**Hand-over after the customer visit: tote-carrying floor robot**

The customer runs a warehouse for small parts. Staff now pull totes from the lowest rack level by hand and push them to the packing benches on trolleys. They want a small driverless floor robot that fetches one tote, carries it to a picker and raises it to hand height.

**Fixed by the site**
- Euro totes, 600 x 400 x 300 mm, up to 30 kg laden.
- Each tote rests on two rack fingers that point into the aisle along its long side. They lie 45 to 140 mm either side of its centreline and are 30 mm high. The tote's underside is 500 mm above the floor, and it must rise 20 mm to come free.
- Bays are 520 mm clear. Aisles are 800 mm, and the robot must turn in them with its tote.
- Totes may stand 15 mm out of place.
- Floor codes are laid. Charging posts have two flat sprung shoes, 16 mm wide, at 28 mm centres and 60 mm above the floor.
- Dry indoor concrete with steps and dips up to 5 mm.

**Targets**
- Tote underside at 750 mm or more for the picker, with a full lift in 8 s.
- 2 m/s laden, pulling away at 1.5 m/s².
- Stops within 2 m if power fails, and the load stays up.
- Stops when it touches something. People can stop it from either end. ISO 3691-4 applies.
- Eight hours between charges.
- Under 60 kg, so that two fitters can lift it.

**Business**
- 1,500 a year.
- Works cost below €4,500. The customer compares us with trolleys and wages, so this matters.
- We are a machine builder. Our deburring tumbler takes nothing over 300 mm long, so every longer edge needs separate work.

---

**What the tote, rack and aisle ask for**

The tote is 600 x 400 mm, so its rounded corners sweep a circle of about 709 mm when it turns about its own middle. That fits the 800 mm aisle only if the turning centre lies within about 45 mm of the tote's centre. Two drive wheels on the robot's middle line, steered by their speed difference, do this without a turntable.

The carrier must pass under a tote at 500 mm. Its guides stand 44 mm above its seat, so I set the lowered seat at 430 mm and the guide tips at 474 mm. Reaching 750 mm then takes at least 320 mm of rise.

The laden robot weighs 80 kg: 50 kg of its own and 30 kg of tote. The lift moves 294 N of tote plus the carrier and linkage; I size it for 400 N.

**Keeping the drive wheels on the floor**

Two wheels and four castors on a rigid base would lose a drive wheel in the first 5 mm dip. Putting the payload on sprung wheels would change the ride height with every tote. So the castors carry the payload, and each drive unit slides on two 12 mm rods with 8 mm of travel up and 10 mm down, enough for a wheel in a 5 mm dip while the castors stand on a 5 mm step. Those 10 mm are all the room that a level floor would leave under the motors, so the chassis floor lies 3 mm lower there, level with the bumpers' underside.

Two 5 N/mm springs, compressed by 12 mm, give 120 N. With the unit's own 42 N the wheel presses down with 162 N. More would unload the castors: the empty robot weighs 490 N, and 166 N is left for them. The wheel's contact lies only 7 mm outboard of the rods, so the linear bushes see little tilting.

Pulling away at 1.5 m/s² takes 120 N plus about 16 N of rolling drag, or a grip of 0.42 at 324 N.

**320 mm of rise from a short base**

A single scissor is simpler. At the width where the arms stand, the round base is about 407 mm long, so its arms could be 400 mm at most. Starting from a 46 mm rise, it would stand on a 161 mm spread at the picker's height. Two stages of 320 mm arms stand on 245 mm there, and need 72 mm of slider travel against 236 mm.

The price is force. Lowered, each stage rises 6.9 mm per millimetre of slide, so 400 N needs 400 x 13.8 = 5.5 kN at the screw. Pivot friction may bring this to 7 kN, an estimate to be tested. The full 112 mm of slide lifts the carrier 400 mm.

A 16 x 5 ball screw, rated at 13.5 kN, draws the slider on two size 15 rails. Screw and base pivots share one height, so the pull does not pitch the slider. The fixed head takes the screw's pull and the front pivots' push in one piece, and little of either reaches the base plate.

The lower centre pins carry most: 2.75 kN from the base pivot plus 1.38 kN from the knee, so 4.1 kN each. They are 18 mm; the other pivots are 12 mm. All run in dry bushes. The arms are 8 mm S355, laser-cut, with eyes reamed in a jig.

**One gearmotor for three axes**

The cost target settles this: one unit, built 4,500 times a year and differing only in its brake and in the way its power plug points, drives both wheels and the lift. A 0.75 N m servo motor with a 10:1 planetary set gives 7.1 N m at 300 rpm.

- Each wheel needs about 5.1 N m: half of 120 N plus 16 N of rolling drag, at 75 mm. The motor's peak would give 20.9 N m, above the reducer's 12 N m, so the wheel drives have the same limit as the lift's, 10.7 N m.
- The lift gets 7.8 kN at the screw through equal gears. Its drive is limited to 1.5 times rated torque, 10.7 N m, below the reducer's 12 N m.

Two 6005 bearings carry each wheel, whose middle is 10 mm beyond the middle of the outer one. Each motor has a spring-applied brake and an absolute encoder. Holding the lowered load takes 0.44 N m at the motor; the lift's brake gives 1 N m.

**A carrier that lets the fingers through**

The tote sits on two aluminium angles under its long edges, starting 163 mm from the centreline. Down the middle stand only a 15 mm spine, the tote sensor and the 45 mm wide end guides, so the fingers pass between. The seat is 73 mm above the deck, enough for a 30 mm finger and 20 mm of lift. Guides leave 3 mm at the sides and 4 mm at the ends, and their flares catch another 16 mm.

The deck is folded 2 mm steel. Deck, angles, spine and all the scissor arms, like the lift's base, head, slider and screw hood and the battery's tray and strap, are too long for the tumbler, so a chamfer mill breaks their edges.

**Cast base, moulded skin**

A flat plate on 65 mm castors would need brackets down to the bumpers and shells. A sand-cast A356 chassis forms castor pockets, ribs and bosses together; only seats, holes and the gate's stub are machined. Shells and covers are injection-moulded PC-ABS with 3 mm walls. Thermoforming needs cheaper tools, but the insert bosses would have to be added afterwards. Wheel hubs are gravity die-cast, with a TPU tread moulded on.

Castors, bearings, rails, screw, battery, servo drives and sensors are bought.

**Stopping and wiring**

Two stop buttons, diagonally opposite, and a safety edge behind each bumper drop two relays. These remove drive torque and close all brakes without software. The drives stay on the battery, which takes up braking energy.

Only the tote sensor's lead rises with the lift. It is tied along the right arms and starts from a slack bow. The sprung motors' leads have slack too.

**Building and opening it**

Castors, rods and posts go on the chassis first, then the wheel units, electronics and lift drive. The upper covers follow. The linkage arrives complete with its carrier and is held by four shoulder screws. The battery slides in from the rear, and the lower shells close the base. With the rear shell off, the plug and two strap screws free the battery on its tray.

**Verdicts**

- 30 kg payload: lift force met, 5.5 kN needed before friction, 7.8 kN rated; pivot friction and an off-centre load to be tested.
- Bay: met, 460 mm wide. Aisle: met, 719 mm with the tote's play in its guides.
- Rack fingers: met, with 21 mm under them when the tote is 20 mm free.
- Misplaced tote: reach met, 19 mm sideways and 20 mm lengthwise, if the robot itself parks within 4 mm sideways and 5 mm lengthwise; that it does, and that the tote slides home, to be tested.
- Picking height: met, 830 mm.
- Lift time: 4.5 s at full speed plus ramps; to be tested.
- Speed: met, 2.36 m/s. Pull-away: torque met; grip to be tested. In a 5 mm dip the wheel's pressure falls to 112 N.
- Power-off stop: the brakes give 140 N, so 1.1 m after they close; to be tested. The load holds.
- Steps and dips: travel met, also for a wheel in a dip with the castors on a step, where its pressure falls to 62 N; castors over steps at speed to be tested. The other way round, 2 mm are missing upward: the wheel meets its rubber stop and lifts the base, but keeps its grip. This stays open: shorter spring guides and higher wheel arches must provide the travel.
- Stop on contact: low down to be tested, **missed at tote height**. The end guides stand 54 mm beyond the bumper, so a wall meets them first. Each stop button's head stands about 9 mm beyond the bumper's round face, so the bumper bulges by 15 mm beneath it; otherwise a post there would meet the button first. Contact also comes too late at 2 m/s; the scanner must slow the robot. It looks only forward, so a safety-rated scanner at each end must trip the relays before guides or tote touch anyone. These are far bulkier than the present one, 30 mm deep, so their place is still open; they will weigh on the cost.
- Stop from either end: not shown. Each end has a button, but only 88 mm above the floor and under the tote's overhang. Unless a trial shows that people reach these in time, higher ones must be added.
- ISO 3691-4: **missed** as long as the open linkage can trap a hand as it lowers, the raised tote tips as easily as shown below, or guides and tote can strike someone before the robot stops; the rest to be assessed. A folding bellows from deck to cover must close off the linkage; whether it folds into the 63 mm above the cover's raised ends, only 45 mm under the deck's end flanges, clear of the antenna, is still to be shown.
- Eight hours: 720 Wh allows 90 W on average; to be tested.
- Mass: 50 kg by design, but without feet, safety-rated scanners and bellows, which must stay within the other 10 kg; to be weighed.
- Charging post and floor codes: height and spacing met, with contacts at 60.5 mm and 28 mm centres, and the reader at the turning centre. The contacts leave the shoes 3 mm each way, so docking is to be tested. The customer has yet to confirm two sizes of the post. The post must stay below 400 mm, because the carrier overhangs the contacts there. Its shoes must stand out more than 9 mm, because the contacts lie about that far behind the bumper's face.
- Cost: not costed. The shared gearmotor, six equal straight arms and one bumper for both ends serve it.

One more weak spot: about 52 N sideways on the raised tote's rim lifts one side's castors (461 N x 128 mm / 1,130 mm, with the castors swivelled inward). The robot then leans on its sprung wheel. Feet must swing out on all sides and lock before the tote rises to the picker; their reach has to be worked out for someone leaning on the rim.

The model that follows lacks the feet, the safety-rated scanners and the bellows. Next:

1. Draw and test feet, scanners, bellows and the wheels' missing upward travel, and try whether people reach the stop buttons in time; release waits for all of these.
2. Settle the feet's mounts before the chassis pattern is ordered.
3. Then weigh and cost the robot; 10 kg are left.

design.py (build123d, millimetres) builds the pieces and their assembly, and ends with product, the parts list, where each made piece names the folder of its shop programs. Its other words: bodies: what moves as one, the first standing still; joins: how the copies of a body hold; joints: a tree, each at 0 in the pose drawn; stops: copies that meet at the end of a range; loops: pins that close a linkage; couples: gears, screws, belts and cables; rolls: how it runs on the floor; springs: their two ends; cables: drawn only; order: each copy with the way it comes from, and how far; show: about six seconds of the product at work; along: threaded on before the wire is fixed; carries: the load of its use; yearly: how many are made in a year; spec: the ratings, loads, sizes and flows of such a product; drives: what moves each axis; tools: tool points with their payload. Part 1 of 4:

FILE: design.py
"""Tote-carrying floor robot: two sprung drive wheels, four castors and a two-stage scissor lift. +x is forward, +y is left."""

import functools
import math

from build123d import *


# ---- Outline of the base: round ends, flat sides and a blend between them
BASE_R, BASE_HALF_W, BASE_BLEND = 265, 228, 100
WALL, INSIDE_R = 3, 1.5  # of all mouldings
SHUT_DRAFT, LIP_W = 3, 2.5  # a lip behind each upright edge grows at this angle, so that the mould's halves shut on a slope there
MOULDING_CLEAR = 5  # for the M4 screws of shells and covers, whose shrinkage scatters by 0.9 between the furthest

# ---- Shell halves, front panel and bumpers
SHELL_LOW, SHELL_TOP, SHELL_DRAFT, SEAM, EDGE_DRAFT = 45, 185, 1, 1, 0.6
SHELL_FLANGE, TAB_W = 11, 16  # inward flange and screw tabs
INSERT_D, INSERT_L, INSERT_BOSS_D, INSERT_BOSS_H = 5, 8, 10, 10  # for M4 heat-set inserts, so that the shells unscrew from below
ARCH_R, ARCH_Z = 78, 82
PANEL_TOP, PANEL_ANGLE, PANEL_CORNER, PANEL_GAP = 112, 50, 8, 0.3
RECESS_ANGLE, RECESS_R, RECESS_W, RECESS_TOP, REAR_RECESS_W = 32.5, 248, 102, 106, 46
BUTTON_Z, BUTTON_OFFSET, BUTTON_HOLE = 88, 31, 16.2
LENS_W, LENS_T, LENS_BACK, LENS_R = 96, 10, 234, 262
PORT_W, PORT_TOP = 86, 77  # opening for the charge contacts
BUMPER_LOW, BUMPER_TOP, BUMPER_LIP, BUMPER_END = 25, 44.5, 37, 82
BUMPER_PROUD, BUMPER_SIDE_PROUD = 5, 2  # beyond the shell's rim, so that it meets an upright first
BUMPER_BULGE = (285, 40, -39)  # reach, radius, angle: it meets an upright before the stop button above it does
EDGE_T, EDGE_H, EDGE_END = 7, 14, 88  # safety edge between each bumper and the chassis
COLLAR_D, COLLAR_L, COLLAR_FLANGE_D, COLLAR_FLANGE_T = 7, 2.5, 10, 1  # carries the screw's force through the bumper's lip

# ---- Upper cover
COVER_LOW, COVER_DECK, COVER_TOP, COVER_INSET, COVER_DRAFT, COVER_EDGE = 181, 227, 292, 3.4, 1.5, 6
HUMP_X, HUMP_CORNER = 185, 10
WELL_X, WELL_Y, WELL_CORNER = 184, 172, 16
FRONT_NOTCH, REAR_NOTCH, NOTCH_TOP = (-66, 114), (-30, 30), 284  # from y to y: each half slides off over the gears or the screw's tail
COVER_TAB_W, COVER_SCREWS = 13, [(end * x, side * 166) for end in (1, -1) for x in (30, 125) for side in (1, -1)]
WINDOW_W, WINDOW_H, WINDOW_Z, WINDOW_CORNER, WINDOW_LAP, WINDOW_BACK = 170, 60, 242, 8, 6, 2
ANTENNA_AT, ANTENNA_H, ANTENNA_D = (212, 108), 92, 18

# ---- Chassis: a ribbed casting with four castor pockets
CHASSIS_LOW, CHASSIS_FLOOR, CHASSIS_RIB_TOP, CHASSIS_INSET, RIB, CAST_DRAFT, CAST_FILLET = 28, 33, 43, 10, 7, 2, 3
CHANNEL_X, WHEEL_CUT_X, WHEEL_CUT_Y, CAMERA_HOLE, GATE_FLAT = 51, 83, 150, 84, 253
TROUGH_X, TROUGH_Y, TROUGH_FLOOR = 36, 36, CHASSIS_FLOOR - CHASSIS_LOW + BUMPER_LOW  # under the motors the floor lies level with the bumpers' underside
TOWER_TOP, TOWER_R, TOWER_FOOT_R, TOWER_EDGE = 77, 38, 46, 6
POCKET_MOUTH_R, POCKET_R, POCKET_TOP, CASTOR_PAD_R = 43, 34, 67, 29
POCKET_BELLY, WAIST_Z = (39.5, 37, 20), 46  # radius, height, blend: the cored wall follows the swivelling wheel
FOOT_BOSS_R, SMALL_BOSS_R, PILLAR_R, FOOT_SINK = 13, 7, 10, 6


def four(x, y):
    return [(x, y), (x, -y), (-x, y), (-x, -y)]


def polar(r, angle):
    return r * math.cos(math.radians(angle)), r * math.sin(math.radians(angle))


def tan(angle):
    return math.tan(math.radians(angle))


CASTORS = four(152, 142)  # as far out as the round base lets them swivel
ROD_X, ROD_Y, POST_X, POST_Y = 103, 199, 100, 153
RODS, POSTS = four(ROD_X, ROD_Y), four(POST_X, POST_Y)
TAB_R = 244
SIDE_TABS, END_TABS, PANEL_TABS = four(147, 194), four(*polar(TAB_R, 17)), four(*polar(237, 29))[:2]
SHELL_TABS = SIDE_TABS + END_TABS + PANEL_TABS
NOSE_SCREWS = four(242, 30)  # light lens in front, charge block behind
PILLARS, STRAP_X, STRAP_Y = four(68, 133), CASTORS[2][0], 157
STRAP_SCREWS, TRAY_TOWER_SCREWS = [(STRAP_X, STRAP_Y), (STRAP_X, -STRAP_Y)], four(148, 131)[:2]
CAMERA_BOSSES = four(60, 14)[:2]

# ---- Castors
CASTOR_D, CASTOR_W, CASTOR_H, CASTOR_TRAIL, CASTOR_PLATE, CASTOR_PITCH, CASTOR_T = 50, 18, 65, 14, 47, 35, 2.5
CASTOR_SCREWS = [(x + u, y + v) for x, y in CASTORS for u, v in four(CASTOR_PITCH / 2, CASTOR_PITCH / 2)]

# ---- Suspension
AXLE_Z, MOUNT_Y, TRAVEL, DROP = 75, 172, 8, 10  # the wheels' travel up and down
ROD_D, ROD_TOP, POST_D, END_THREAD = 12, 182, 20, 16
TOP_PLATE_T, TOP_PLATE_IN, TOP_PLATE_OUT, TOP_PLATE_X = 6, 141, 213, 118
BLOCK_W, BLOCK_L, BLOCK_T, BLOCK_H, BLOCK_PITCH, BLOCK_LOW = 42, 70, 28, 15, (30.5, 50), 57
BRACKET_T, BRACKET_LOW, BRACKET_CORNER = 12, -42, 8
SPRING_OD, SPRING_WIRE, SPRING_COILS, SPRING_FREE = 26, 2.5, 6, 67  # 5 N/mm: two of them and the unit's weight press the wheel down with 162 N, the castors carry the rest
SPRING_LOW = BLOCK_LOW + BLOCK_L
SPRING_FITTED = ROD_TOP - SPRING_LOW
STOP_OD, STOP_BORE = 18, ROD_D + 0.4
STOP_T = BLOCK_LOW - DROP - SHELL_LOW
SPRING_GUIDE_L = SPRING_FITTED - TRAVEL - STOP_T

# ---- Gearmotor, the same on all three axes. Its axis is z, the output points to +z, and z = 0 is the mounting face
RATIO, MOTOR_NM, MOTOR_RPM, GEAR_YIELD = 10, 0.75, 3000, 0.95
FRAME, FRAME_D, TIE_PCD = 64, 84, 74
TIES = [polar(TIE_PCD / 2, 45 + 90 * k) for k in range(4)]
NOSE_D, NOSE_L, NOSE_FLANGE, NOSE_LIP = 56, 38, 17, 42
PILOT_D, PILOT_L = 58, 2
INNER_BEARING_Z, OUTER_BEARING_Z, SEAL_Z = 1, 18, 31
OUT_FACE, OUT_FLANGE_D, OUT_FLANGE_T, OUT_PILOT_D, OUT_PILOT_L, OUT_PCD = 46, 50, 7, 20, 4, 40
OUT_SCREWS = [polar(OUT_PCD / 2, 60 * k) for k in range(6)]
OUT_D, SEAL_D, TANG_D, TANG_AF, TANG_TOP, TANG_END = 25, 30, 16, 12, -3, -15
TANG_PLAY = 0.1  # comes off the flats, so that they enter the carrier's pocket
RING_L, RING_BORE, SUN_D, SUN_SHANK = 16, 54, 6.8, 5
SUN_PILOT, SUN_PILOT_L, SUN_KNURL_L = 5.5, 9, 10  # the sun's shank is plain under the rotor's front bearing, and grips beyond it
HOUSING_L, HOUSING_WALL, STATOR_D, STACK_L, WINDING_L, AIR_D, ROTOR_BORE = 47, 8, 50, 25, 5, 30, 14
HOUSING_Z = -NOSE_FLANGE - RING_L
STACK_Z = HOUSING_Z - HOUSING_WALL - WINDING_L - 1
SHIELD_Z, SHIELD_T = HOUSING_Z - HOUSING_L, 9
BRAKE_Z, BRAKE_D, BRAKE_L, BRAKE_PCD = SHIELD_Z - SHIELD_T, 56, 29, 48
BRAKE_SCREWS = [polar(BRAKE_PCD / 2, 30 + 120 * k) for k in range(3)]
ENCODER_Z, ENCODER_D, ENCODER_L, ENCODER_SCREWS = BRAKE_Z - BRAKE_L, 28, 7, [(-18, 0), (18, 0)]
ROTOR_D, TAIL_D, TAIL_FLAT = 10, 8, 3
BRAKE_HUB_AF, BRAKE_HUB_D, BRAKE_HUB_L, BRAKE_HUB_Z = 12, 14.4, 12, BRAKE_Z + 1
SET_SCREW_L, SET_SCREW_ZS = 3, (BRAKE_Z - 8, ENCODER_Z - 2.5)  # in the brake's hub and in the encoder's
CAP_L, CAP_FLANGE, CAP_BORE, CAP_WALL, CAP_END, DIE_DRAFT = 41, 10, 59, 2.2, 3, 1.2
POWER_PLUG_Z, SOCKET_FLANGE, SOCKET_FLANGE_T, SOCKET_THREAD, SOCKET_SCREWS = -66, 28, 3, 5.8, four(10, 10)
LEAD_SLOT_W, LEAD_SLOT_END = 8, -64  # the stator's leads lie in it as the stator goes in, and rise through it into the socket
FEEDBACK_THREAD, FEEDBACK_PLUG_Y = 10, 21
WAVE_OD, WAVE_ID, WAVE_T, WAVE_H = 21.6, 17.8, 0.3, 1.2

# ---- Drive wheel, in the gearmotor's frame
WHEEL_D, WHEEL_W, RIM_D, RIM_T, WEB_T = 150, 40, 136, 4, 6.5
HUB_CAP_D, HUB_CAP_T = 131, 1.5
HUB_CAP_SCREWS = [polar(54, 12 + 90 * k) for k in range(4)]
WHEEL_FACE = OUT_FACE + WEB_T + HUB_CAP_T

# ---- Scissor lift: two stages on each side, in three planes
ARM_L, ARM_W, ARM_T, ARM_GAP, OUTER_Y = 320, 30, 8, 1.5, 170
PIVOT_Z, STAGE_LOW, SLIDE = 244, 46, 112  # the slider's 112 raise the carrier by 400
MIDDLE_Y = OUTER_Y - ARM_T - ARM_GAP
INNER_Y = MIDDLE_Y - ARM_T - ARM_GAP
ANGLE_LOW = math.degrees(math.asin(STAGE_LOW / ARM_L))
SPAN = polar(ARM_L, ANGLE_LOW)[0]
FRONT, REAR = SPAN / 2, -SPAN / 2
KNEE_Z, TOP_Z = PIVOT_Z + STAGE_LOW, PIVOT_Z + 2 * STAGE_LOW
CRANK_EYE, CRANK_TOP, CRANK_BELLY, CRANK_KNEE, CRANK_LOBE, CRANK_TIP, CRANK_TIP_R = 16, 56, 21, 26, 17, (318, 41), 19
EYE_D, JOURNAL_D, SEAT_D, SHAFT_D = 14, 12, 10, 16
RUN, PRESS, RING_FIT, ROTOR_FIT = 0.03, 0.04, 0.012, 0.01  # what a running fit takes off a shaft, a press fit adds to it, and a bearing's ring is tight by (the rotor's small ones less)
PIN_HEAD_D, PIN_HEAD_T, PIN_END = 16, 2, 2.7
END_PLAY, LIGHT_PRESS = 0.4, 0.025  # each joint takes plate up to 8.7 thick, with its paint
STUB_L, LONG_STUB_L, STUB_THREAD = 5, 7, 15  # a cross shaft's ends are screwed into their arms
SHOULDER_L, SHOULDER_SUNK, SHOULDER_THREAD = 25, 15, 18  # the base pins are ISO 7379 shoulder screws 12 x 25, M10
CENTRE_D, CENTRE_EYE_D, CENTRE_BUSH_L, CENTRE_AF, CENTRE_HEAD_T = 18, 20, 12, 24, 4  # the lower centre joints carry 4 kN each
CENTRE_THREAD, CENTRE_END, CENTRE_WASHER = 12, -27, (24, 13, 2.5)
ROLLER_D, ROLLER_W = 38, 15
ROLLER_Y = INNER_Y + ARM_T + 1

# ---- Lift drive
LIFT_BASE_Z, LIFT_BASE_T, LIFT_BASE_R, LIFT_BASE_X, LIFT_BASE_Y = ROD_TOP + TOP_PLATE_T, 6, 236, 189, 176
LIFT_FLOOR = LIFT_BASE_Z + LIFT_BASE_T
RAIL_Y, RAIL_L, RAIL_X, RAIL_PITCH, RAIL_H, RAIL_GRIP, CARRIAGE_H, CARRIAGE_PITCH = 104, 180, -92, 60, 15, 9.7, 28, 26
RAIL_SCREWS = [(RAIL_X + k * RAIL_PITCH, y) for y in (RAIL_Y, -RAIL_Y) for k in (-1, 0, 1)]
BAR_LOW, BAR_TOP, BUFFER_Y, BUFFER_D, BUFFER_H = LIFT_FLOOR + CARRIAGE_H, 267, 143, 15, 15
SLIDER_X, SLIDER_T, SLIDER_WINDOW, SLIDER_GRIP = -174, 46, (56, 50, 22), 16  # window: middle, length, height
CARRIAGE_X = SLIDER_X + SLIDER_T / 2
CARRIAGE_SCREWS = [(CARRIAGE_X + u, y + v) for y in (RAIL_Y, -RAIL_Y) for u, v in four(CARRIAGE_PITCH / 2, CARRIAGE_PITCH / 2)]
PAYLOAD_KG, SCREW_YIELD, TORQUE_LIMIT = 30, 0.87, 1.5  # the drives limit all three motors to 1.5 times their rated torque; their peak of 2.2 N m would overload the reducers
SCREW_D, LEAD, NUT_D, NUT_FLANGE_D, NUT_FLANGE_T, NUT_FLAT, NUT_L = 16, 5, 28, 48, 10, 40, 50
NUT_SCREWS = [polar(19, 45 + 90 * k) for k in range(4)]
NUT_FLOAT = 0.8  # the nut finds its place on the screw before its flange is tightened
HEAD_X, HEAD_T, HEAD_TOP, HEAD_FOOT, HEAD_CROWN, HEAD_RADIUS = 140, 36, 278, 118, (-68, 112), 10
HEAD_POCKET, HEAD_POCKET_DEPTH = (-72, 76, 34), 30  # middle, length, height; blind, so that no finger gets through to the gears
HEAD_SCREWS = [(HEAD_X + HEAD_T / 2, y) for y in (-105, -25, 30, 110)]
THRUST_D, THRUST_W, THRUST_LIP, THRUST_NIP = 32, 10, 26, 0.3  # the pair stands proud of its pocket, so that the retainer clamps the outer rings
THRUST_END = HEAD_X + HEAD_T + THRUST_NIP
THRUST_X = THRUST_END - 2 * THRUST_W
RETAINER, RETAINER_T, RETAINER_SCREWS = 50, 4, four(18, 18)
MODULE, TEETH, GEAR_W, BACKLASH, GEAR_HUB_D, GEAR_HUB_L, GEAR_RECESS_D = 1.5, 48, 12, 0.12, 24, 2, 56
MOTOR_Y, GEAR_X = MODULE * TEETH, HEAD_X + OUT_FACE
KEY_W, KEY_L, KEY_SUNK, KEY_HUB = 3, 12, 1.8, 1.4
TAIL_X, TAIL_T, TAIL_W, TAIL_BORE, SCREW_START = -204, 12, 48, 26 + RING_FIT, -194  # the tail bearing slides in its bore
TAIL_SCREWS = [(TAIL_X + TAIL_T / 2, y) for y in (15, -15)]
DOWEL_D, DOWEL_L, DOWEL_PROUD, DOWEL_HOLE, RAIL_W = 5, 10, 3.5, 6, 15
HEAD_DOWELS, TAIL_DOWEL = [(HEAD_X + HEAD_T / 2, y) for y in (-85, 90)], (TAIL_X + TAIL_T / 2, 0)
DOWEL_SLOT, DOWEL_SLOT_DEPTH = (8, 5.05), 4.5  # the head's right dowel stands in a slot that points at the left one
RAIL_DOWELS = [(RAIL_X + k * RAIL_PITCH, -RAIL_Y - (RAIL_W + DOWEL_D) / 2) for k in (-1, 1)]  # the right rail lies against them; the slider lines up the left one
DOWELS = HEAD_DOWELS + RAIL_DOWELS + [TAIL_DOWEL]
HOOD_T, HOOD_W, HOOD_LIP, HOOD_END = 1.2, 48, 9, 149
GUARD_END, GUARD_LIP_X, GUARD_LIP_YS = 181, 183.4, (HEAD_CROWN[0] + 3, HEAD_CROWN[1] - 3)
HOOD_SCREWS = [(x, y) for x in (TAIL_X + TAIL_T / 2, HEAD_X + 4.5) for y in (12, -12)]
STOP_TUBE_D, STOP_TUBE_BORE, STOP_TUBE_SPIGOT, STOP_TUBE_X = 32, 20, 10, SLIDER_X + SLIDER_T + SLIDE
BEARING_NUT_D, BEARING_NUT_H = 21, 7.6
LIMIT_SENSORS, SENSOR_D, SENSOR_L, SENSOR_GAP = [(-168, -72), (-24, -72)], 12, 37, 1.5
CABLE_HOLES = [(74, 124, 25), (206, 80, 16), (118, -130, 16)]  # x, y, diameter

# ---- Carrier
DECK_Z, DECK_T, DECK_X, DECK_Y, DECK_LIP, DECK_SKIRT, DECK_DROP = TOP_Z + ROLLER_D / 2, 2, 188, 205, 15, 140, 20
DECK_WINDOW = (72, 270, 96)  # middle, length, width
LUG_W, LUG_PITCH = 44, 28
LUG_SCREWS = [(FRONT + u, y) for y in (INNER_Y + ARM_T / 2, -INNER_Y - ARM_T / 2) for u in (LUG_PITCH / 2, -LUG_PITCH / 2)]
KEEPER_X, KEEPER_Y, KEEPER_L, KEEPER_LEG, KEEPER_PLAY = -102, 134, 160, 12, 0.5  # keeps the rollers under the deck
KEEPER_SCREWS = [(KEEPER_X + u * (KEEPER_L - KEEPER_LEG) / 2, y) for y in (KEEPER_Y, -KEEPER_Y) for u in (1, -1)]
SEAT_Z, LEG_X, LEG_Y, LEG_W, LEG_T, LEG_PITCH = 430, 143, 190, 35, 20, 20
LEG_SCREWS = [(x + u, y) for x, y in four(LEG_X, LEG_Y) for u in (LEG_PITCH / 2, -LEG_PITCH / 2)]
ANGLE_L, ANGLE_W, ANGLE_H, ANGLE_T, GUIDE_XS = 500, 40, 20, 3, (0, 210)
ANGLE_Y, GUIDE_Z = LEG_Y + LEG_T / 2 + ANGLE_T, SEAT_Z - 11.5
LEG_H = SEAT_Z - ANGLE_T - DECK_Z - DECK_T
HORN_T, HORN_DEPTH, HORN_BEND, HORN_RISE, HORN_END, HORN_SCREWS = 15, 18, 186, 42, 304, (60, 174)
HORN_FEET = [(end * x, 0) for end in (1, -1) for x in HORN_SCREWS]
GUIDE_W, GUIDE_T, GUIDE_UP, GUIDE_FLARE, GUIDE_ANGLE, GUIDE_RIB, GUIDE_LIP = 45, 4, 28, 32, 30, 7, 3
TOTE_SENSOR_AT = (136, -22)
TIE_BASE, TIE_BASE_T, TIE_BORE = 13, 4, 3.2  # mounts for its cable along the right arms

# ---- Tote
TOTE_L, TOTE_W, TOTE_H, TOTE_RIB, TOTE_BAND, TOTE_SHELF = 600, 400, 300, 14, 48, 145
TOTE_LONG_RIBS, TOTE_SHORT_RIBS, TOTE_END_RIBS, TOTE_GRIP = (190, 255), (0, 64, 139), (110, 160), (120, 32, 228)

# ---- Battery, electronics and sensors
SHEET_T = 2
BATTERY_X, BATTERY_SIZE = -128, (144, 276, 88)
BATTERY_SOCKET, BATTERY_SOCKET_D, BATTERY_SOCKET_L, BATTERY_ELBOW = (-54, 46), 22, 12, (24, 18)  # y and height on the rear face; reach and stand-off of the plug's outlet
PAD_T, PAD_GAP, PAD_Y = 3, 2, 115  # foam under the strap, squeezed by a third
STRAP_H = BATTERY_SIZE[2] + PAD_GAP
TRAY_LIP, TRAY_LIP_L, STRAP_W, STRAP_LEG, STRAP_FOOT = 16, 256, 30, (BATTERY_SIZE[1] + SHEET_T + 1) / 2, 170
TRAY_T, TRAY_X, TRAY_Y, TRAY_CLIPS = 5, (50, 182), 142, (30, 9)
TRAY_TOP = TOWER_TOP + TRAY_T
TRAY_SCREWS = TRAY_TOWER_SCREWS + PILLARS[:2]
SERVO_X, SERVO_YS, SERVO_SIZE, SERVO_PITCH, SERVO_PORTS = 104, (45, 77, 109), (88, 26, 59), 98, (-36, -18, 0, 18, 36)
SERVO_SCREWS = [(SERVO_X + u * SERVO_PITCH / 2, y) for y in SERVO_YS for u in (1, -1)]
BOARD, BOARD_T, BOARD_AT, BOARD_PITCH, LOW_STANDOFF, LOW_STUD, HIGH_STANDOFF = 106, 1.6, (127, -74), 96, 8, 4, 40
BOARD_SCREWS = [(BOARD_AT[0] + u, BOARD_AT[1] + v) for u, v in four(BOARD_PITCH / 2, BOARD_PITCH / 2)]
POWER_BOARD, POWER_AT = (126, 150), (117, -52)  # its fuses and upright plugs lie open beside the control board
POWER_SCREWS = [(POWER_AT[0] + u, POWER_AT[1] + v) for u, v in ((-58, -13), (-58, 70), (-14, 70), (58, 70), (58, -22), (10, -70))]
POWER_Z = TRAY_TOP + LOW_STANDOFF
CONTROL_Z = POWER_Z + BOARD_T + HIGH_STANDOFF
LIGHT_BOARD, LIGHT_BOARD_X, LIGHT_SPACER = (32, 76), 238, 3
LIGHT_Z = SHELL_LOW + LENS_T + LIGHT_SPACER
READER, READER_H, READER_Z, READER_EYE, READER_SCREWS = 50, 40, 122, 38, four(19, 19)
CAMERA_ARM_T, CAMERA_ARM_X, CAMERA_ARM_W, CAMERA_ARM_END, CAMERA_FOOT, READER_HOLE = 3, 43, 52, -28, 70, READER_EYE + 0.6
SCANNER_X, SCANNER_Z, SCANNER_SIZE, SCANNER_PITCH = 213, 242, (30, 90, 36), 60
SCANNER_FOOT, SCANNER_BRACKET_W = 230, 124
SCANNER_SCREWS = four(223, 54)[:2]
CHARGE_X, CHARGE_SIZE, CHARGE_SINK = -258, (24, 84, 31), 4.5  # low enough for the battery's tray to slide out over it
CONTACT_SIZE, CONTACT_Y, CONTACT_SUNK, CONTACT_CORNER = (22, 24, 5), 14, 1.5, 4
CONTACT_Z = SHELL_LOW + CHARGE_SIZE[2] / 2

# Plugs on the boards, from each board's middle
POWER_PORTS = {"battery": (-54, 1), "charge": (-54, -26), "rear edge": (-55, -45), "front edge": (-55, -60), "rear stop": (-6, -65.5), "front stop": (43, -65.5),
               "reset": (53.5, -46), "logic": (53.5, 2), "release": (53.5, 37), "switch": (53.5, 58),
               "right supply": (-50, 63), "left supply": (-38, 63), "lift supply": (-26, 63), "right safety": (0, 63), "left safety": (10, 63), "lift safety": (20, 63)}
CONTROL_PORTS = {"logic": (46, -16), "light": (46, 12), "scanner": (46, 31), "right": (8, 46), "left": (22, 46), "lift": (36, 46),
                 "reader": (-46, 30), "battery": (-46, 13), "home": (-46, -12), "top": (-46, -30), "tote": (10, -46), "antenna": (22, 8)}
LIGHT_PORT = (-11, 0)

# ---- Metric threads: pitch, clearance hole, and the heads of ISO 4762 and ISO 7380
TAP_DEPTH, BRAKE_THREAD, RETAINER_THREAD, HOOD_THREAD, LUG_THREAD, HORN_THREAD = 12, 6.8, 10, 7, 9.5, 11.5
SINK_D = {4: 8, 5: 9.5}
PITCH = {3: 0.5, 4: 0.7, 5: 0.8, 6: 1, 8: 1.25, 10: 1.5, 12: 1.75}
CLEAR = {3: 3.4, 4: 4.5, 5: 5.5, 6: 6.6, 8: 9}
CAP_HEAD = {3: 5.5, 4: 7, 5: 8.5, 6: 10, 8: 13}
BUTTON_HEAD = {3: 5.7, 4: 7.6, 5: 9.5, 6: 10.5}
SUNK_HEAD = 2.24
X, Y, Z = Vector(1, 0, 0), Vector(0, 1, 0), Vector(0, 0, 1)
ON_FLOOR = (Align.CENTER, Align.CENTER, Align.MIN)


# ================================================================ Sketches and bodies that several pieces share
def seat(at, axis, across=None):
    """A place whose own z points along axis."""
    return Plane(origin=at, x_dir=across, z_dir=axis).location


def broken(points):
    """A closed outline in which a point's third number is a chamfer."""
    out = []
    for before, point, after in zip([points[-1], *points], points, [*points[1:], points[0]]):
        if len(point) == 2:
            out.append(point)
            continue
        for other in (before, after):
            share = point[2] / math.dist(point[:2], other[:2])
            out.append((point[0] + share * (other[0] - point[0]), point[1] + share * (other[1] - point[1])))
    return out


def outline(points, plane=Plane.XY):
    """A polygon in which a point's third number is a corner radius."""
    with BuildSketch(plane) as sketch:
        with BuildLine():
            Polyline([p[:2] for p in points], close=True)
        make_face()
        for point in points:
            if len(point) == 3:
                fillet(sketch.vertices().sort_by_distance((*point[:2], 0))[0], point[2])
    return sketch.sketch


def turned(section):
    """A body of revolution about z, from its half section (r, z, chamfer)."""
    with BuildPart() as body:
        revolve(outline(broken(section), Plane.XZ), Axis.Z)
    return body.part


def drafted(sketch, wide, narrow, angle):
    """The sketch at the height wide, drawn in by the draft angle toward the height narrow."""
    with BuildPart() as body:
        extrude(sketch, abs(narrow - wide), dir=Z, taper=angle)
    return Pos(0, 0, wide) * (body.part if narrow > wide else body.part.mirror(Plane.XY))


def drill_depth(d, depth):
    return depth + 2.5 * PITCH[d]


@functools.cache
def tapped(d, depth):
    """A blind tapped hole from z = 0 down, with the rest of its core hole."""
    core, low = (d - PITCH[d]) / 2, drill_depth(d, depth)
    return turned([(0, 0), (d / 2, 0), (d / 2, -depth), (core, -depth), (core, -low), (0, -low - core * tan(31))])


@functools.cache
def drilled(d, depth):
    """A blind drilled hole from z = 0 down, with the drill's point."""
    return turned([(0, 0), (d / 2, 0), (d / 2, -depth), (0, -depth - d / 2 * tan(31))])


def level(points, z):
    return [(x, y, z) for x, y in points]


def facing(points, z, axis):
    return [seat((x, y, z), axis) for x, y in points]


def plan(inset, side_inset=None):
    """The base's outline, drawn in by inset; its flat sides by side_inset, if that is given."""
    with BuildSketch() as sketch:
        Circle(BASE_R - inset)
        Rectangle(3 * BASE_R, 2 * (BASE_HALF_W - (inset if side_inset is None else side_inset)), mode=Mode.INTERSECT)
        fillet([v for v in sketch.vertices() if abs(v.Y) > 1], BASE_BLEND - inset)
    return sketch.sketch


def frame_section():
    """The gearmotor's square section with its turned corners."""
    with BuildSketch() as sketch:
        Rectangle(FRAME, FRAME)
        Circle(FRAME_D / 2, mode=Mode.INTERSECT)
    return sketch.sketch


def bent_section(points, thickness, plane):
    """The section of a bent sheet from its middle line; the inside radius is one thickness."""
    with BuildSketch(plane) as sketch:
        with BuildLine():
            FilletPolyline(points, radius=1.5 * thickness)
        trace(line_width=thickness)
    return sketch.sketch


# ================================================================ Shells and covers
@functools.cache
def skin(inset, low, high):
    """The lower shell's body, widest at its top."""
    return drafted(plan(inset + (SHELL_TOP - high) * tan(SHELL_DRAFT)), high, low, SHELL_DRAFT)


@functools.cache
def shell_room():
    with BuildPart() as room:
        add(skin(WALL, SHELL_LOW + WALL, SHELL_TOP + 1))
        fillet(room.edges().group_by(Axis.Z)[0], INSIDE_R)
    return room.part


def lip(opening, top):
    """What an opening, grown by the lip's width, takes from a shell's room: nothing at the height top, and most at the foot."""
    start = SHELL_TOP + 2
    inset = WALL + (SHELL_TOP - top) * tan(SHELL_DRAFT) - (start - top) * tan(SHUT_DRAFT)
    with BuildPart() as edge:
        add(opening)
        add(drafted(plan(inset), start, SHELL_LOW, SHUT_DRAFT), mode=Mode.SUBTRACT)
    return edge.part


def shell_floor(tabs):
    """What is open in a shell's floor: all but the flange and the screw tabs."""
    with BuildSketch() as sketch:
        add(plan(SHELL_FLANGE))
        for x, y in tabs:
            SlotCenterPoint((1.05 * x, 1.05 * y), (x, y), TAB_W, mode=Mode.SUBTRACT)
    return sketch.sketch


def insert_bosses(tabs):
    r = INSERT_BOSS_D / 2
    return [Pos(x, y, SHELL_LOW) * turned([(0, 0), (r + INSERT_BOSS_H * tan(SHELL_DRAFT), 0), (r, INSERT_BOSS_H), (0, INSERT_BOSS_H)]) for x, y in tabs]


def insert_holes(tabs):
    """Without draft, so that the insert grips all along."""
    return [Pos(x, y, SHELL_LOW) * turned([(0, 0), (INSERT_D / 2, 0), (INSERT_D / 2, INSERT_BOSS_H), (0, INSERT_BOSS_H)]) for x, y in tabs]


FRONT_SHELL_TABS, REAR_SHELL_TABS, FRONT_PANEL_TABS = SIDE_TABS[:2], SIDE_TABS[:2] + END_TABS[:2], END_TABS[:2] + PANEL_TABS
SEAM_LIP_TOP = SHELL_TOP - 0.5
PANEL_SIDE_TOP, SECTOR_LIP = PANEL_TOP - PANEL_CORNER + 0.5, LIP_W / polar(1, PANEL_ANGLE)[0]  # where the panel's straight sides end; the lip's width along y


def panel_sector(gap, wide, narrow):
    """The wedge of the shell that the front panel fills, with rounded upper corners."""
    near, far = polar(BASE_R / 2, PANEL_ANGLE), polar(2 * BASE_R, PANEL_ANGLE)
    with BuildPart() as sector:
        add(drafted(outline([(near[0], gap - near[1]), (far[0], gap - far[1]), (far[0], far[1] - gap), (near[0], near[1] - gap)]), wide, narrow, EDGE_DRAFT))
        fillet([e for e in sector.edges().group_by(Axis.Z)[-1] if abs(e.center().Y) > 1], PANEL_CORNER)
    return sector.part


def arch(grow):
    """The wheel arch, the seam above it, and all behind them."""
    r, seam = ARCH_R + grow, SEAM / 2 + grow
    with BuildPart() as opening:
        with BuildSketch(Plane.XZ):
            with Locations((0, ARCH_Z)):
                Circle(r)
            add(outline([(-2 * BASE_R, 0), (r + ARCH_Z * tan(EDGE_DRAFT), 0), (r, ARCH_Z), (seam + (SHELL_TOP - ARCH_Z) * tan(EDGE_DRAFT), ARCH_Z), (seam, SHELL_TOP + 1), (-2 * BASE_R, SHELL_TOP + 1)]))
        extrude(amount=BASE_R, both=True)
    return opening.part


def half_shell(room, tabs):
    with BuildPart() as shell:
        add(skin(0, SHELL_LOW, SHELL_TOP))
        add(room, mode=Mode.SUBTRACT)
        extrude(Pos(0, 0, SHELL_LOW - 1) * shell_floor(tabs), WALL + 1, dir=Z, mode=Mode.SUBTRACT)
        add(insert_bosses(tabs))
        add(insert_holes(tabs), mode=Mode.SUBTRACT)
        add(arch(0), mode=Mode.SUBTRACT)
    return shell.part


def doorway(width, top):
    """An opening in the end of a shell, open at the foot."""
    spread = (top - SHELL_LOW) * tan(EDGE_DRAFT) + 0.2
    with BuildPart() as opening:
        extrude(outline([(-width / 2 - spread, SHELL_LOW - 5), (width / 2 + spread, SHELL_LOW - 5), (width / 2, top), (-width / 2, top)], Plane.YZ), 2 * BASE_R, dir=X)
    return opening.part


def front_room():
    with BuildPart() as room:
        add(shell_room())
        add(lip(arch(LIP_W), SEAM_LIP_TOP), mode=Mode.SUBTRACT)
        add(lip(panel_sector(-SECTOR_LIP, SHELL_LOW - 1, PANEL_TOP + LIP_W), PANEL_TOP), mode=Mode.SUBTRACT)
    return room.part


def make_front_shell():
    with BuildPart() as shell:
        add(half_shell(front_room(), FRONT_SHELL_TABS))
        add(panel_sector(-1, SHELL_LOW - 1, PANEL_TOP + PANEL_GAP), mode=Mode.SUBTRACT)
    return shell.part


def niche(angle, middle, width, grow):
    """A flat niche for buttons, open at the foot."""
    with BuildSketch() as sketch:
        with Locations((RECESS_R + width / 2, middle)):
            RectangleRounded(width + 2 * grow, width + 2 * grow, 3 + grow)
    with BuildPart() as hollow:
        add(drafted(sketch.sketch, SHELL_LOW - 1, RECESS_TOP + grow, SHELL_DRAFT))
        fillet(hollow.edges().group_by(Axis.Z)[-1], INSIDE_R + grow)
    return Rot(0, 0, angle) * hollow.part


def recesses(grow):
    """One at each corner of the panel."""
    return [niche(side * RECESS_ANGLE, 0, RECESS_W, grow) for side in (1, -1)]


def rear_recess(grow):
    """The second stop button stands diagonally opposite the first."""
    return niche(-RECESS_ANGLE, -BUTTON_OFFSET, REAR_RECESS_W, grow)


def rear_room():
    with BuildPart() as room:
        add(shell_room())
        add(lip(arch(LIP_W), SEAM_LIP_TOP), mode=Mode.SUBTRACT)
        add(lip(doorway(PORT_W + 2 * LIP_W, PORT_TOP + LIP_W), PORT_TOP - 1), mode=Mode.SUBTRACT)
    return room.part


def rear_moulding():
    with BuildPart() as lining:
        add(rear_recess(WALL))
        add(skin(0, SHELL_LOW, SHELL_TOP), mode=Mode.INTERSECT)
    with BuildPart() as shell:
        add(half_shell(rear_room(), REAR_SHELL_TABS))
        add(lining.part)
        add(rear_recess(0), mode=Mode.SUBTRACT)
        add(doorway(PORT_W, PORT_TOP), mode=Mode.SUBTRACT)
    return shell.part


def make_rear_shell():
    with BuildPart() as shell:
        add(rear_moulding())
        with Locations(STOP_BUTTON):
            Cylinder(BUTTON_HOLE / 2, 4 * WALL, mode=Mode.SUBTRACT)
    return shell.part


def button_place(side, offset):
    """On a niche's floor; side is 1 on the left, and offset runs toward +y."""
    at = (RECESS_R + (BUTTON_Z - SHELL_LOW + 1) * tan(SHELL_DRAFT), offset, BUTTON_Z)
    return Rot(0, 0, side * RECESS_ANGLE) * seat(at, (1, 0, -tan(SHELL_DRAFT)), Y)


STOP_BUTTON, RESET_BUTTON, MAIN_SWITCH = button_place(-1, -BUTTON_OFFSET), button_place(-1, BUTTON_OFFSET), button_place(1, 0)
RELEASE_BUTTON = button_place(1, -BUTTON_OFFSET)  # lifts the wheel brakes while it is held
BUTTONS = [STOP_BUTTON, RESET_BUTTON, MAIN_SWITCH, RELEASE_BUTTON]


def panel_room():
    with BuildPart() as beside:
        add(skin(0, SHELL_LOW, PANEL_TOP))
        add(panel_sector(0.2 + SECTOR_LIP, PANEL_TOP, SHELL_LOW - 1), mode=Mode.SUBTRACT)
    with BuildPart() as room:
        add(shell_room())
        add(lip(beside.part, PANEL_SIDE_TOP), mode=Mode.SUBTRACT)
        add(lip(doorway(LENS_W + 2 * LIP_W, SHELL_LOW + LENS_T + LIP_W), SHELL_LOW + LENS_T), mode=Mode.SUBTRACT)
        add(recesses(WALL), mode=Mode.SUBTRACT)
    return room.part


def panel_moulding():
    with BuildPart() as floor:
        extrude(Pos(0, 0, SHELL_LOW - 0.5) * shell_floor(FRONT_PANEL_TABS), WALL + 0.5, dir=Z)
        add(recesses(WALL), mode=Mode.SUBTRACT)
    with BuildPart() as panel:
        add(skin(0, SHELL_LOW, SHELL_TOP))
        add(panel_sector(0.2, PANEL_TOP, SHELL_LOW - 1), mode=Mode.INTERSECT)
        add(recesses(0), mode=Mode.SUBTRACT)
        add(panel_room(), mode=Mode.SUBTRACT)
        add(floor.part, mode=Mode.SUBTRACT)
        add(insert_bosses(FRONT_PANEL_TABS))
        add(insert_holes(FRONT_PANEL_TABS), mode=Mode.SUBTRACT)
        add(doorway(LENS_W + 0.6, SHELL_LOW + LENS_T + 0.3), mode=Mode.SUBTRACT)
    return panel.part


def make_front_panel():
    with BuildPart() as panel:
        add(panel_moulding())
        with Locations(*BUTTONS):
            Cylinder(BUTTON_HOLE / 2, 4 * WALL, mode=Mode.SUBTRACT)
    return panel.part


def make_light_lens():
    with BuildPart() as lens:
        with BuildSketch():
            Circle(LENS_R)
            with Locations((LENS_BACK, 0)):
                Rectangle(BASE_R, LENS_W, align=(Align.MIN, Align.CENTER), mode=Mode.INTERSECT)
            with Locations(*NOSE_SCREWS[:2]):
                Circle(CLEAR[4] / 2, mode=Mode.SUBTRACT)
        extrude(amount=LENS_T)
    return lens.part


def bumper_room():
    with BuildPart() as room:
        extrude(Pos(0, 0, CHASSIS_LOW) * plan(CHASSIS_INSET - EDGE_T), BUMPER_TOP, dir=Z)
    return room.part


def make_bumper():
    with BuildPart() as bumper:
        extrude(Pos(0, 0, BUMPER_LOW) * plan(-BUMPER_PROUD, -BUMPER_SIDE_PROUD), BUMPER_TOP - BUMPER_LOW, dir=Z)
        fillet(bumper.edges().group_by(Axis.Z)[0], 3)
        reach, r, angle = BUMPER_BULGE
        with Locations(polar(reach - r, angle)):
            add(turned([(0, BUMPER_LOW + 4), (r, BUMPER_LOW + 4, 2), (r, BUMPER_TOP), (0, BUMPER_TOP)]))
        add(bumper_room(), mode=Mode.SUBTRACT)
        extrude(plan(BUMPER_LIP), BUMPER_TOP, dir=Z, mode=Mode.SUBTRACT)
        with Locations(*level(CASTORS[:2], CHASSIS_LOW)):  # the castors swivel here
            Hole(POCKET_MOUTH_R + 1, WALL)
        split(bisect_by=Plane.YZ.offset(BUMPER_END))
        with Locations(*level(FRONT_SHELL_TABS + FRONT_PANEL_TABS, CHASSIS_LOW)):  # at the rear, the panel's two outer holes stay empty
            Hole(COLLAR_D / 2, WALL)
    return bumper.part


@functools.cache
def cover_body(inset):
    """The cover without its well: a low deck with a hump at each end."""
    with BuildSketch() as hump_plan:
        Circle(BASE_R - COVER_INSET - inset)
        with Locations((HUMP_X + inset, 0)):
            Rectangle(BASE_R, 2 * BASE_R, align=(Align.MIN, Align.CENTER), mode=Mode.INTERSECT)
        fillet([v for v in hump_plan.vertices() if abs(v.Y) > 1], HUMP_CORNER - inset)
    with BuildPart() as hump:
        add(drafted(hump_plan.sketch, COVER_LOW, COVER_TOP - inset, COVER_DRAFT))
        fillet(hump.edges().group_by(Axis.Z)[-1], COVER_EDGE - inset)
    with BuildPart() as body:
        add(drafted(plan(COVER_INSET + inset), COVER_LOW, COVER_DECK - inset, COVER_DRAFT))
        fillet(body.edges().group_by(Axis.Z)[-1], COVER_EDGE - inset)
        add(hump.part)
        add(hump.part, rotation=(0, 0, 180))
    return body.part


def well(grow, draft=SHELL_DRAFT):
    """The hollow in which the linkage lies."""
    top = COVER_DECK + 1 - grow / 2
    grow += (top - LIFT_FLOOR) * tan(draft)
    with BuildSketch() as sketch:
        RectangleRounded(2 * (WELL_X + grow), 2 * (WELL_Y + grow), WELL_CORNER + grow)
    return drafted(sketch.sketch, top, LIFT_FLOOR, draft)


def window_prism(grow):
    with BuildPart() as prism:
        with BuildSketch(Plane.YZ.offset(TAB_R - 2 * WINDOW_LAP - WINDOW_CORNER)):
            with Locations((0, WINDOW_Z)):
                RectangleRounded(WINDOW_W + 2 * grow, WINDOW_H + 2 * grow, WINDOW_CORNER + grow)
        extrude(amount=BASE_R / 2)
    return prism.part


def cover_notch(left, right):
    """Its sides lean, because the mould's halves shut along them."""
    spread = (NOTCH_TOP - COVER_LOW) * tan(SHUT_DRAFT)
    with BuildSketch() as foot:
        with Locations((WELL_X + WALL, (left + right) / 2)):
            Rectangle(4 * WALL + 2 * spread, right - left + 2 * spread)
    return drafted(foot.sketch, COVER_LOW, NOTCH_TOP, SHUT_DRAFT)


def cover_seam(grow):
    """All that lies behind the seam."""
    seam, lean = SEAM / 2 + grow, (COVER_TOP - COVER_LOW) * tan(EDGE_DRAFT)
    with BuildPart() as behind:
        extrude(outline([(-BASE_R, COVER_LOW), (seam, COVER_LOW), (seam + lean, COVER_TOP), (-BASE_R, COVER_TOP)], Plane.XZ), BASE_R, both=True)
    return behind.part


@functools.cache
def cover_room():
    ceiling = COVER_DECK - WALL
    with BuildPart() as steep:
        add(drafted(plan(COVER_INSET + WALL), COVER_LOW, ceiling, SHUT_DRAFT))
        add(well(WALL, SHUT_DRAFT), mode=Mode.SUBTRACT)
    with BuildPart() as seam_lip:
        add(cover_seam(LIP_W))
        add(steep.part, mode=Mode.SUBTRACT)
    with BuildPart() as room:
        add(cover_body(WALL))
        add(well(WALL), mode=Mode.SUBTRACT)
        rim = room.edges().filter_by_position(Axis.Z, ceiling - 0.01, ceiling + 0.01)
        fillet([e for e in rim if abs(e.center().X) < WELL_X + WALL + 1 and abs(e.center().Y) < WELL_Y + WALL + 1], INSIDE_R)
        add(seam_lip.part, mode=Mode.SUBTRACT)
    return room.part


def half_cover(notch):
    """The cover is parted over the shells' seam, so that each half slides off from under the linkage"""
    screws = COVER_SCREWS[:4]
    with BuildPart() as cover:
        add(cover_body(0))
        add(cover_room(), mode=Mode.SUBTRACT)
        add(well(0), mode=Mode.SUBTRACT)
        add(cover_notch(*notch), mode=Mode.SUBTRACT)
        add(cover_seam(0), mode=Mode.SUBTRACT)
        with BuildSketch(Plane.XY.offset(LIFT_FLOOR)):  # screw tabs on the well's floor
            for x, y in screws:
                SlotCenterPoint((x, math.copysign(WELL_Y, y)), (x, y), COVER_TAB_W)
            Rectangle(2 * WELL_X, 2 * WELL_Y + WALL, mode=Mode.INTERSECT)
            with Locations(*screws):
                Circle(MOULDING_CLEAR / 2, mode=Mode.SUBTRACT)
        extrude(amount=WALL)
    return cover.part


def make_front_cover():
    with BuildPart() as cover:
        add(half_cover(FRONT_NOTCH))
        add(window_prism(0), mode=Mode.SUBTRACT)
        with Locations((*ANTENNA_AT, COVER_TOP)):
            Hole(5.1, WALL + 1)
    return cover.part


def make_rear_cover():
    return half_cover(REAR_NOTCH)


def cover_cone(inset):
    """All that lies deeper than inset behind the humps' round face."""
    r = BASE_R - COVER_INSET - inset
    return turned([(0, COVER_LOW), (r, COVER_LOW), (r - (COVER_TOP - COVER_LOW) * tan(COVER_DRAFT), COVER_TOP), (0, COVER_TOP)])


def make_window():
    with BuildPart() as lap:
        add(cover_cone(WALL))
        add(window_prism(WINDOW_LAP), mode=Mode.INTERSECT)
    with BuildPart() as window:
        add(cover_cone(WALL / 2))
        add(window_prism(-0.3), mode=Mode.INTERSECT)
        add(lap.part)
        add(cover_cone(WALL + WINDOW_BACK), mode=Mode.SUBTRACT)
    return window.part


def make_tote():
    """Euro container 600 x 400 x 300."""
    inner = (TOTE_L - 2 * TOTE_RIB, TOTE_W - 2 * TOTE_RIB)
    with BuildPart() as tote:
        with BuildSketch():
            RectangleRounded(*inner, 10)
        extrude(amount=TOTE_H)
        for z in (0, TOTE_H - TOTE_BAND, TOTE_H - WALL):  # foot flange, belt and rim
            with BuildSketch(Plane.XY.offset(z)):
                RectangleRounded(TOTE_L, TOTE_W, 16)
            extrude(amount=WALL)
        with BuildSketch(Plane.XY.offset(TOTE_SHELF)):  # shelves round the corners
            RectangleRounded(TOTE_L, TOTE_W, 16)
            Rectangle(2 * TOTE_LONG_RIBS[1], TOTE_W, mode=Mode.SUBTRACT)
            Rectangle(TOTE_L, 2 * TOTE_END_RIBS[1], mode=Mode.SUBTRACT)
        extrude(amount=WALL)
        with Locations(*[(side * x, 0, 0) for x in TOTE_LONG_RIBS for side in (1, -1)]):
            Box(WALL, TOTE_W, TOTE_H, align=ON_FLOOR)
        with Locations(*[(0, side * y, 0) for y in TOTE_END_RIBS for side in (1, -1)]):
            Box(TOTE_L, WALL, TOTE_H, align=ON_FLOOR)
        with Locations(*[(x, 0, TOTE_H - TOTE_BAND) for x in sorted({side * x for x in TOTE_SHORT_RIBS for side in (1, -1)})]):
            Box(WALL, TOTE_W, TOTE_BAND, align=ON_FLOOR)
        with BuildSketch(Plane.XY.offset(WALL)):
            RectangleRounded(inner[0] - 2 * WALL, inner[1] - 2 * WALL, 10 - WALL)
        extrude(amount=TOTE_H, mode=Mode.SUBTRACT)
        with BuildSketch(Plane.YZ):  # hand holes
            with Locations((0, TOTE_GRIP[2])):
                SlotOverall(*TOTE_GRIP[:2])
        extrude(amount=TOTE_L, both=True, mode=Mode.SUBTRACT)
    return tote.part


# ================================================================ Chassis and suspension
def cast_boss(r, top):
    """A drafted boss on the chassis's floor, with its root fillet."""
    root = r + (top - CHASSIS_FLOOR) * tan(CAST_DRAFT)
    section = [(0, CHASSIS_FLOOR - 1), (root + CAST_FILLET, CHASSIS_FLOOR - 1), (root + CAST_FILLET, CHASSIS_FLOOR), (root, CHASSIS_FLOOR, CAST_FILLET), (r, top), (0, top)]
    with BuildPart() as boss:
        revolve(outline(section, Plane.XZ), Axis.Z)
    return boss.part


CHASSIS_BOSSES = [(RODS + POSTS, FOOT_BOSS_R, SHELL_LOW), (SHELL_TABS + NOSE_SCREWS + CAMERA_BOSSES, SMALL_BOSS_R, SHELL_LOW), (PILLARS, PILLAR_R, TOWER_TOP)]


def castor_tower(stock):
    """It flares at the foot, where the castor's wheel swings widest."""
    waist, flat = TOWER_R + (TOWER_TOP - SHELL_LOW) * tan(CAST_DRAFT), TOWER_R - TOWER_EDGE
    toe = TOWER_FOOT_R + CAST_FILLET
    section = [(0, CHASSIS_FLOOR - 1), (toe, CHASSIS_FLOOR - 1), (toe, CHASSIS_FLOOR), (TOWER_FOOT_R, CHASSIS_FLOOR, CAST_FILLET), (waist, WAIST_Z, TOWER_EDGE), (TOWER_R, TOWER_TOP, TOWER_EDGE), (0, TOWER_TOP)]
    with BuildPart() as tower:
        revolve(outline(section, Plane.XZ), Axis.Z)
        if stock:
            add(turned([(0, TOWER_TOP), (flat, TOWER_TOP), (flat - stock * tan(CAST_DRAFT), TOWER_TOP + stock), (0, TOWER_TOP + stock)]))
    return tower.part


def castor_pocket(stock):
    pad, narrow = CASTOR_H - stock, POCKET_R - (POCKET_TOP - CHASSIS_RIB_TOP) * tan(CAST_DRAFT)
    section = [(0, CHASSIS_LOW), (POCKET_MOUTH_R, CHASSIS_LOW), POCKET_BELLY, (POCKET_R, WAIST_Z, 10), (narrow, POCKET_TOP, CAST_FILLET), (CASTOR_PAD_R + 1, POCKET_TOP), (CASTOR_PAD_R - stock / 2, pad), (0, pad)]
    with BuildPart() as pocket:
        revolve(outline(section, Plane.XZ), Axis.Z)
    return pocket.part


def under_motors(grow, end, wide, narrow):
    """A drafted field under each motor, from the code reader's hole out to end."""
    x, y = TROUGH_X + grow, TROUGH_Y - grow
    with BuildPart() as fields:
        add(drafted(outline([(-x, y, 6), (x, y, 6), (x, end), (-x, end)]), wide, narrow, CAST_DRAFT))
        mirror(about=Plane.XZ)
    return fields.part


def chassis_casting(stock=0):
    """The chassis as cast; stock is what the mill takes off each boss and castor pad."""
    with BuildSketch() as rim:
        add(plan(CHASSIS_INSET))
        with Locations((0, WHEEL_CUT_Y + WHEEL_CUT_X), (0, -WHEEL_CUT_Y - WHEEL_CUT_X)):
            RectangleRounded(2 * WHEEL_CUT_X, 2 * WHEEL_CUT_X, 6, mode=Mode.SUBTRACT)
    with BuildSketch() as bay:  # one of the four fields between the ribs
        add(plan(CHASSIS_INSET + RIB))
        add(outline([(CHANNEL_X + RIB, RIB / 2), (BASE_R, RIB / 2), (BASE_R, BASE_R), (WHEEL_CUT_X + RIB + 2, BASE_R), (WHEEL_CUT_X + RIB + 2, WHEEL_CUT_Y - RIB), (CHANNEL_X + RIB, WHEEL_CUT_Y - RIB)]), mode=Mode.INTERSECT)
        fillet([v for v in bay.vertices() if v.Y < WHEEL_CUT_Y or v.X < WHEEL_CUT_X + RIB + 3], 8)
    with BuildPart() as field:
        add(drafted(bay.sketch, CHASSIS_RIB_TOP, CHASSIS_FLOOR, CAST_DRAFT))
        fillet(field.edges().group_by(Axis.Z)[0], CAST_FILLET)
        mirror(about=Plane.XZ)
        mirror(about=Plane.YZ)
    lean = (CHASSIS_RIB_TOP - CHASSIS_FLOOR) * tan(CAST_DRAFT)
    channel = [(-CHANNEL_X, CHASSIS_RIB_TOP), (lean - CHANNEL_X, CHASSIS_FLOOR, CAST_FILLET), (CHANNEL_X - lean, CHASSIS_FLOOR, CAST_FILLET), (CHANNEL_X, CHASSIS_RIB_TOP)]
    with BuildPart() as towers:
        with Locations(CASTORS[0]):
            add(castor_tower(stock))
        Cylinder(BASE_R - CHASSIS_INSET - RIB / 2, 2 * TOWER_TOP, align=ON_FLOOR, mode=Mode.INTERSECT)
        mirror(about=Plane.XZ)
        mirror(about=Plane.YZ)
    with BuildPart() as chassis:
        add(drafted(rim.sketch, CHASSIS_LOW, CHASSIS_RIB_TOP, CAST_DRAFT))
        add(field.part, mode=Mode.SUBTRACT)
        extrude(outline(channel, Plane.XZ), BASE_R, both=True, mode=Mode.SUBTRACT)
        add(under_motors(CHASSIS_FLOOR - CHASSIS_LOW, WHEEL_CUT_Y, CHASSIS_LOW, BUMPER_LOW))
        add(under_motors(0, WHEEL_CUT_Y + RIB, CHASSIS_FLOOR + 1, TROUGH_FLOOR), mode=Mode.SUBTRACT)
        for places, r, top in CHASSIS_BOSSES:
            with Locations(*places):
                add(cast_boss(r, top) if not stock else cast_boss_with_stock(r, top, stock))
        add(towers.part)
        with Locations(*CASTORS):
            add(castor_pocket(stock), mode=Mode.SUBTRACT)
        with Locations((0, 0, BUMPER_LOW)):  # the code reader looks through here
            Cone(CAMERA_HOLE / 2, CAMERA_HOLE / 2 + 1, CHASSIS_RIB_TOP - BUMPER_LOW, align=ON_FLOOR, mode=Mode.SUBTRACT)
    return chassis.part

def cast_boss_with_stock(r, top, stock):
    with BuildPart() as boss:
        add(cast_boss(r, top))
        add(turned([(0, top), (r, top), (r - stock * tan(CAST_DRAFT), top + stock), (0, top + stock)]))
    return boss.part


def make_chassis():
    with BuildPart() as chassis:
        add(chassis_casting())
        split(bisect_by=Plane.YZ.offset(GATE_FLAT), keep=Keep.BOTTOM)  # where the gate is milled off
        with Locations(*level(RODS + POSTS, SHELL_LOW)):
            Hole(ROD_D / 2, FOOT_SINK)
        with Locations(*facing(RODS + POSTS, CHASSIS_LOW, -Z)):
            CounterSinkHole(CLEAR[6] / 2, 3 * SUNK_HEAD, SHELL_LOW - CHASSIS_LOW, 90)
        with Locations(*level(SHELL_TABS, SHELL_LOW)):
            Hole(MOULDING_CLEAR / 2, SHELL_LOW - CHASSIS_LOW)
        with Locations(*level(NOSE_SCREWS + CAMERA_BOSSES, SHELL_LOW)):
            Hole(2, SHELL_LOW - CHASSIS_LOW)
        for places, d in ((CASTOR_SCREWS, 5), (TRAY_TOWER_SCREWS + STRAP_SCREWS, 6)):
            with Locations(*level(places, TOWER_TOP)):
                Hole(d / 2, TOWER_TOP - CASTOR_H)
        with Locations(*level(PILLARS[:2], TOWER_TOP)):
            add(tapped(6, TAP_DEPTH), mode=Mode.SUBTRACT)
    return chassis.part


POST_L = ROD_TOP - SHELL_LOW
POST_SECTION = [(0, 0.3 - FOOT_SINK), ((ROD_D - RUN) / 2, 0.3 - FOOT_SINK, 0.5), ((ROD_D - RUN) / 2, 0), (POST_D / 2, 0, 0.5), (POST_D / 2, POST_L, 0.5), (0, POST_L)]


def make_post():
    with BuildPart() as post:
        add(turned(POST_SECTION))
        with Locations((0, 0, POST_L), seat((0, 0, POST_SECTION[0][1]), -Z)):
            add(tapped(6, END_THREAD), mode=Mode.SUBTRACT)
    return post.part


ROD_L = POST_L + FOOT_SINK
ROD_SECTION = [(0, 0), (ROD_D / 2, 0, 0.8), (ROD_D / 2, ROD_L, 0.8), (0, ROD_L)]


def make_guide_rod():
    with BuildPart() as rod:
        add(turned(ROD_SECTION))
        with Locations((0, 0, ROD_L), seat((0, 0, 0), -Z)):
            add(tapped(6, END_THREAD), mode=Mode.SUBTRACT)
    return rod.part


def sleeve(outside, inside, length):
    with BuildPart() as tube:
        Cylinder(outside / 2, length, align=ON_FLOOR)
        Hole(inside / 2)
    return tube.part


def make_spring_guide():
    return sleeve(STOP_OD, STOP_BORE, SPRING_GUIDE_L)


def make_stop_washer():
    return sleeve(STOP_OD, STOP_BORE, STOP_T)


def make_wheel_spring():
    return sleeve(SPRING_OD, SPRING_OD - 2 * SPRING_WIRE, SPRING_FITTED)


def make_top_plate():
    with BuildPart() as plate:
        with BuildSketch():
            add(outline([(-TOP_PLATE_X, TOP_PLATE_IN, 14), (TOP_PLATE_X, TOP_PLATE_IN, 14), (TOP_PLATE_X, TOP_PLATE_OUT, 14), (-TOP_PLATE_X, TOP_PLATE_OUT, 14)]))
            with Locations((0, (TOP_PLATE_IN + TOP_PLATE_OUT) / 2)):
                RectangleRounded(2 * POST_X - 28, TOP_PLATE_OUT - TOP_PLATE_IN - 24, 14, mode=Mode.SUBTRACT)
            with Locations(*RODS[::2], *POSTS[::2]):
                Circle(CLEAR[6] / 2, mode=Mode.SUBTRACT)
        extrude(amount=TOP_PLATE_T)
    return plate.part


BLOCK_MID = BLOCK_LOW + BLOCK_L / 2 - AXLE_Z
BLOCK_SCREWS = [(x + u, BLOCK_MID + v) for x in (-ROD_X, ROD_X) for u, v in four(BLOCK_PITCH[0] / 2, BLOCK_PITCH[1] / 2)]


def bracket_outline():
    end, low, high = ROD_X + BLOCK_W / 2, BLOCK_MID - BLOCK_L / 2, BLOCK_MID + BLOCK_L / 2
    right = [(34, BRACKET_LOW, BRACKET_CORNER), (34 + low - BRACKET_LOW, low, BRACKET_CORNER), (end, low, 4), (end, high, 4)]
    return outline(right + [(-x, y, r) for x, y, r in right[::-1]])


def make_wheel_bracket():
    with BuildPart() as bracket:
        extrude(bracket_outline(), BRACKET_T, dir=Z)
        Hole(NOSE_D / 2)
        chamfer(bracket.edges().filter_by(GeomType.CIRCLE).filter_by(lambda e: abs(e.radius - NOSE_D / 2) < 0.01).sort_by(Axis.Z)[0], 0.5)
        with Locations(*TIES, *BLOCK_SCREWS):
            Hole(CLEAR[5] / 2)
    return bracket.part


# ================================================================ Gearmotor
SIZE_6005, SIZE_6900, SIZE_6000, SIZE_7201 = (25, 47, 12), (10, 22, 6), (10, 26, 8), (12, THRUST_D, THRUST_W)
CLIP_25, CLIP_12, CLIP_10 = (23.9, 1.2, 3, 4.4), (11.5, 1, 1.8, 3.3), (9.6, 1, 1.8, 3.3)  # DIN 471: groove, thickness, width, lug
NOSE_BORE, ROLLER_BORE = SIZE_6005[1] - RING_FIT, SIZE_6000[1] + RUN
OUT_SEAT, ROTOR_SEAT, FLOATING_BORE = OUT_D + RING_FIT, ROTOR_D + ROTOR_FIT, SIZE_6900[1] + RING_FIT
PILOT_END = -NOSE_FLANGE - PILOT_L
NOSE_SECTION = [(NOSE_BORE / 2, PILOT_END, 0.5), ((PILOT_D - RUN) / 2, PILOT_END, 0.5), ((PILOT_D - RUN) / 2, -NOSE_FLANGE), (FRAME_D / 2, -NOSE_FLANGE, 0.5), (FRAME_D / 2, 0, 0.5),
                ((NOSE_D - RUN) / 2, 0), ((NOSE_D - RUN) / 2, NOSE_L, 0.8), (NOSE_BORE / 2, NOSE_L, 0.8), (NOSE_BORE / 2, OUTER_BEARING_Z), (NOSE_LIP / 2, OUTER_BEARING_Z),
                (NOSE_LIP / 2, INNER_BEARING_Z + SIZE_6005[2]), (NOSE_BORE / 2, INNER_BEARING_Z + SIZE_6005[2])]


def make_bearing_nose():
    with BuildPart() as nose:
        add(turned(NOSE_SECTION))
        with Locations(*TIES):
            Hole(2.5)
    return nose.part
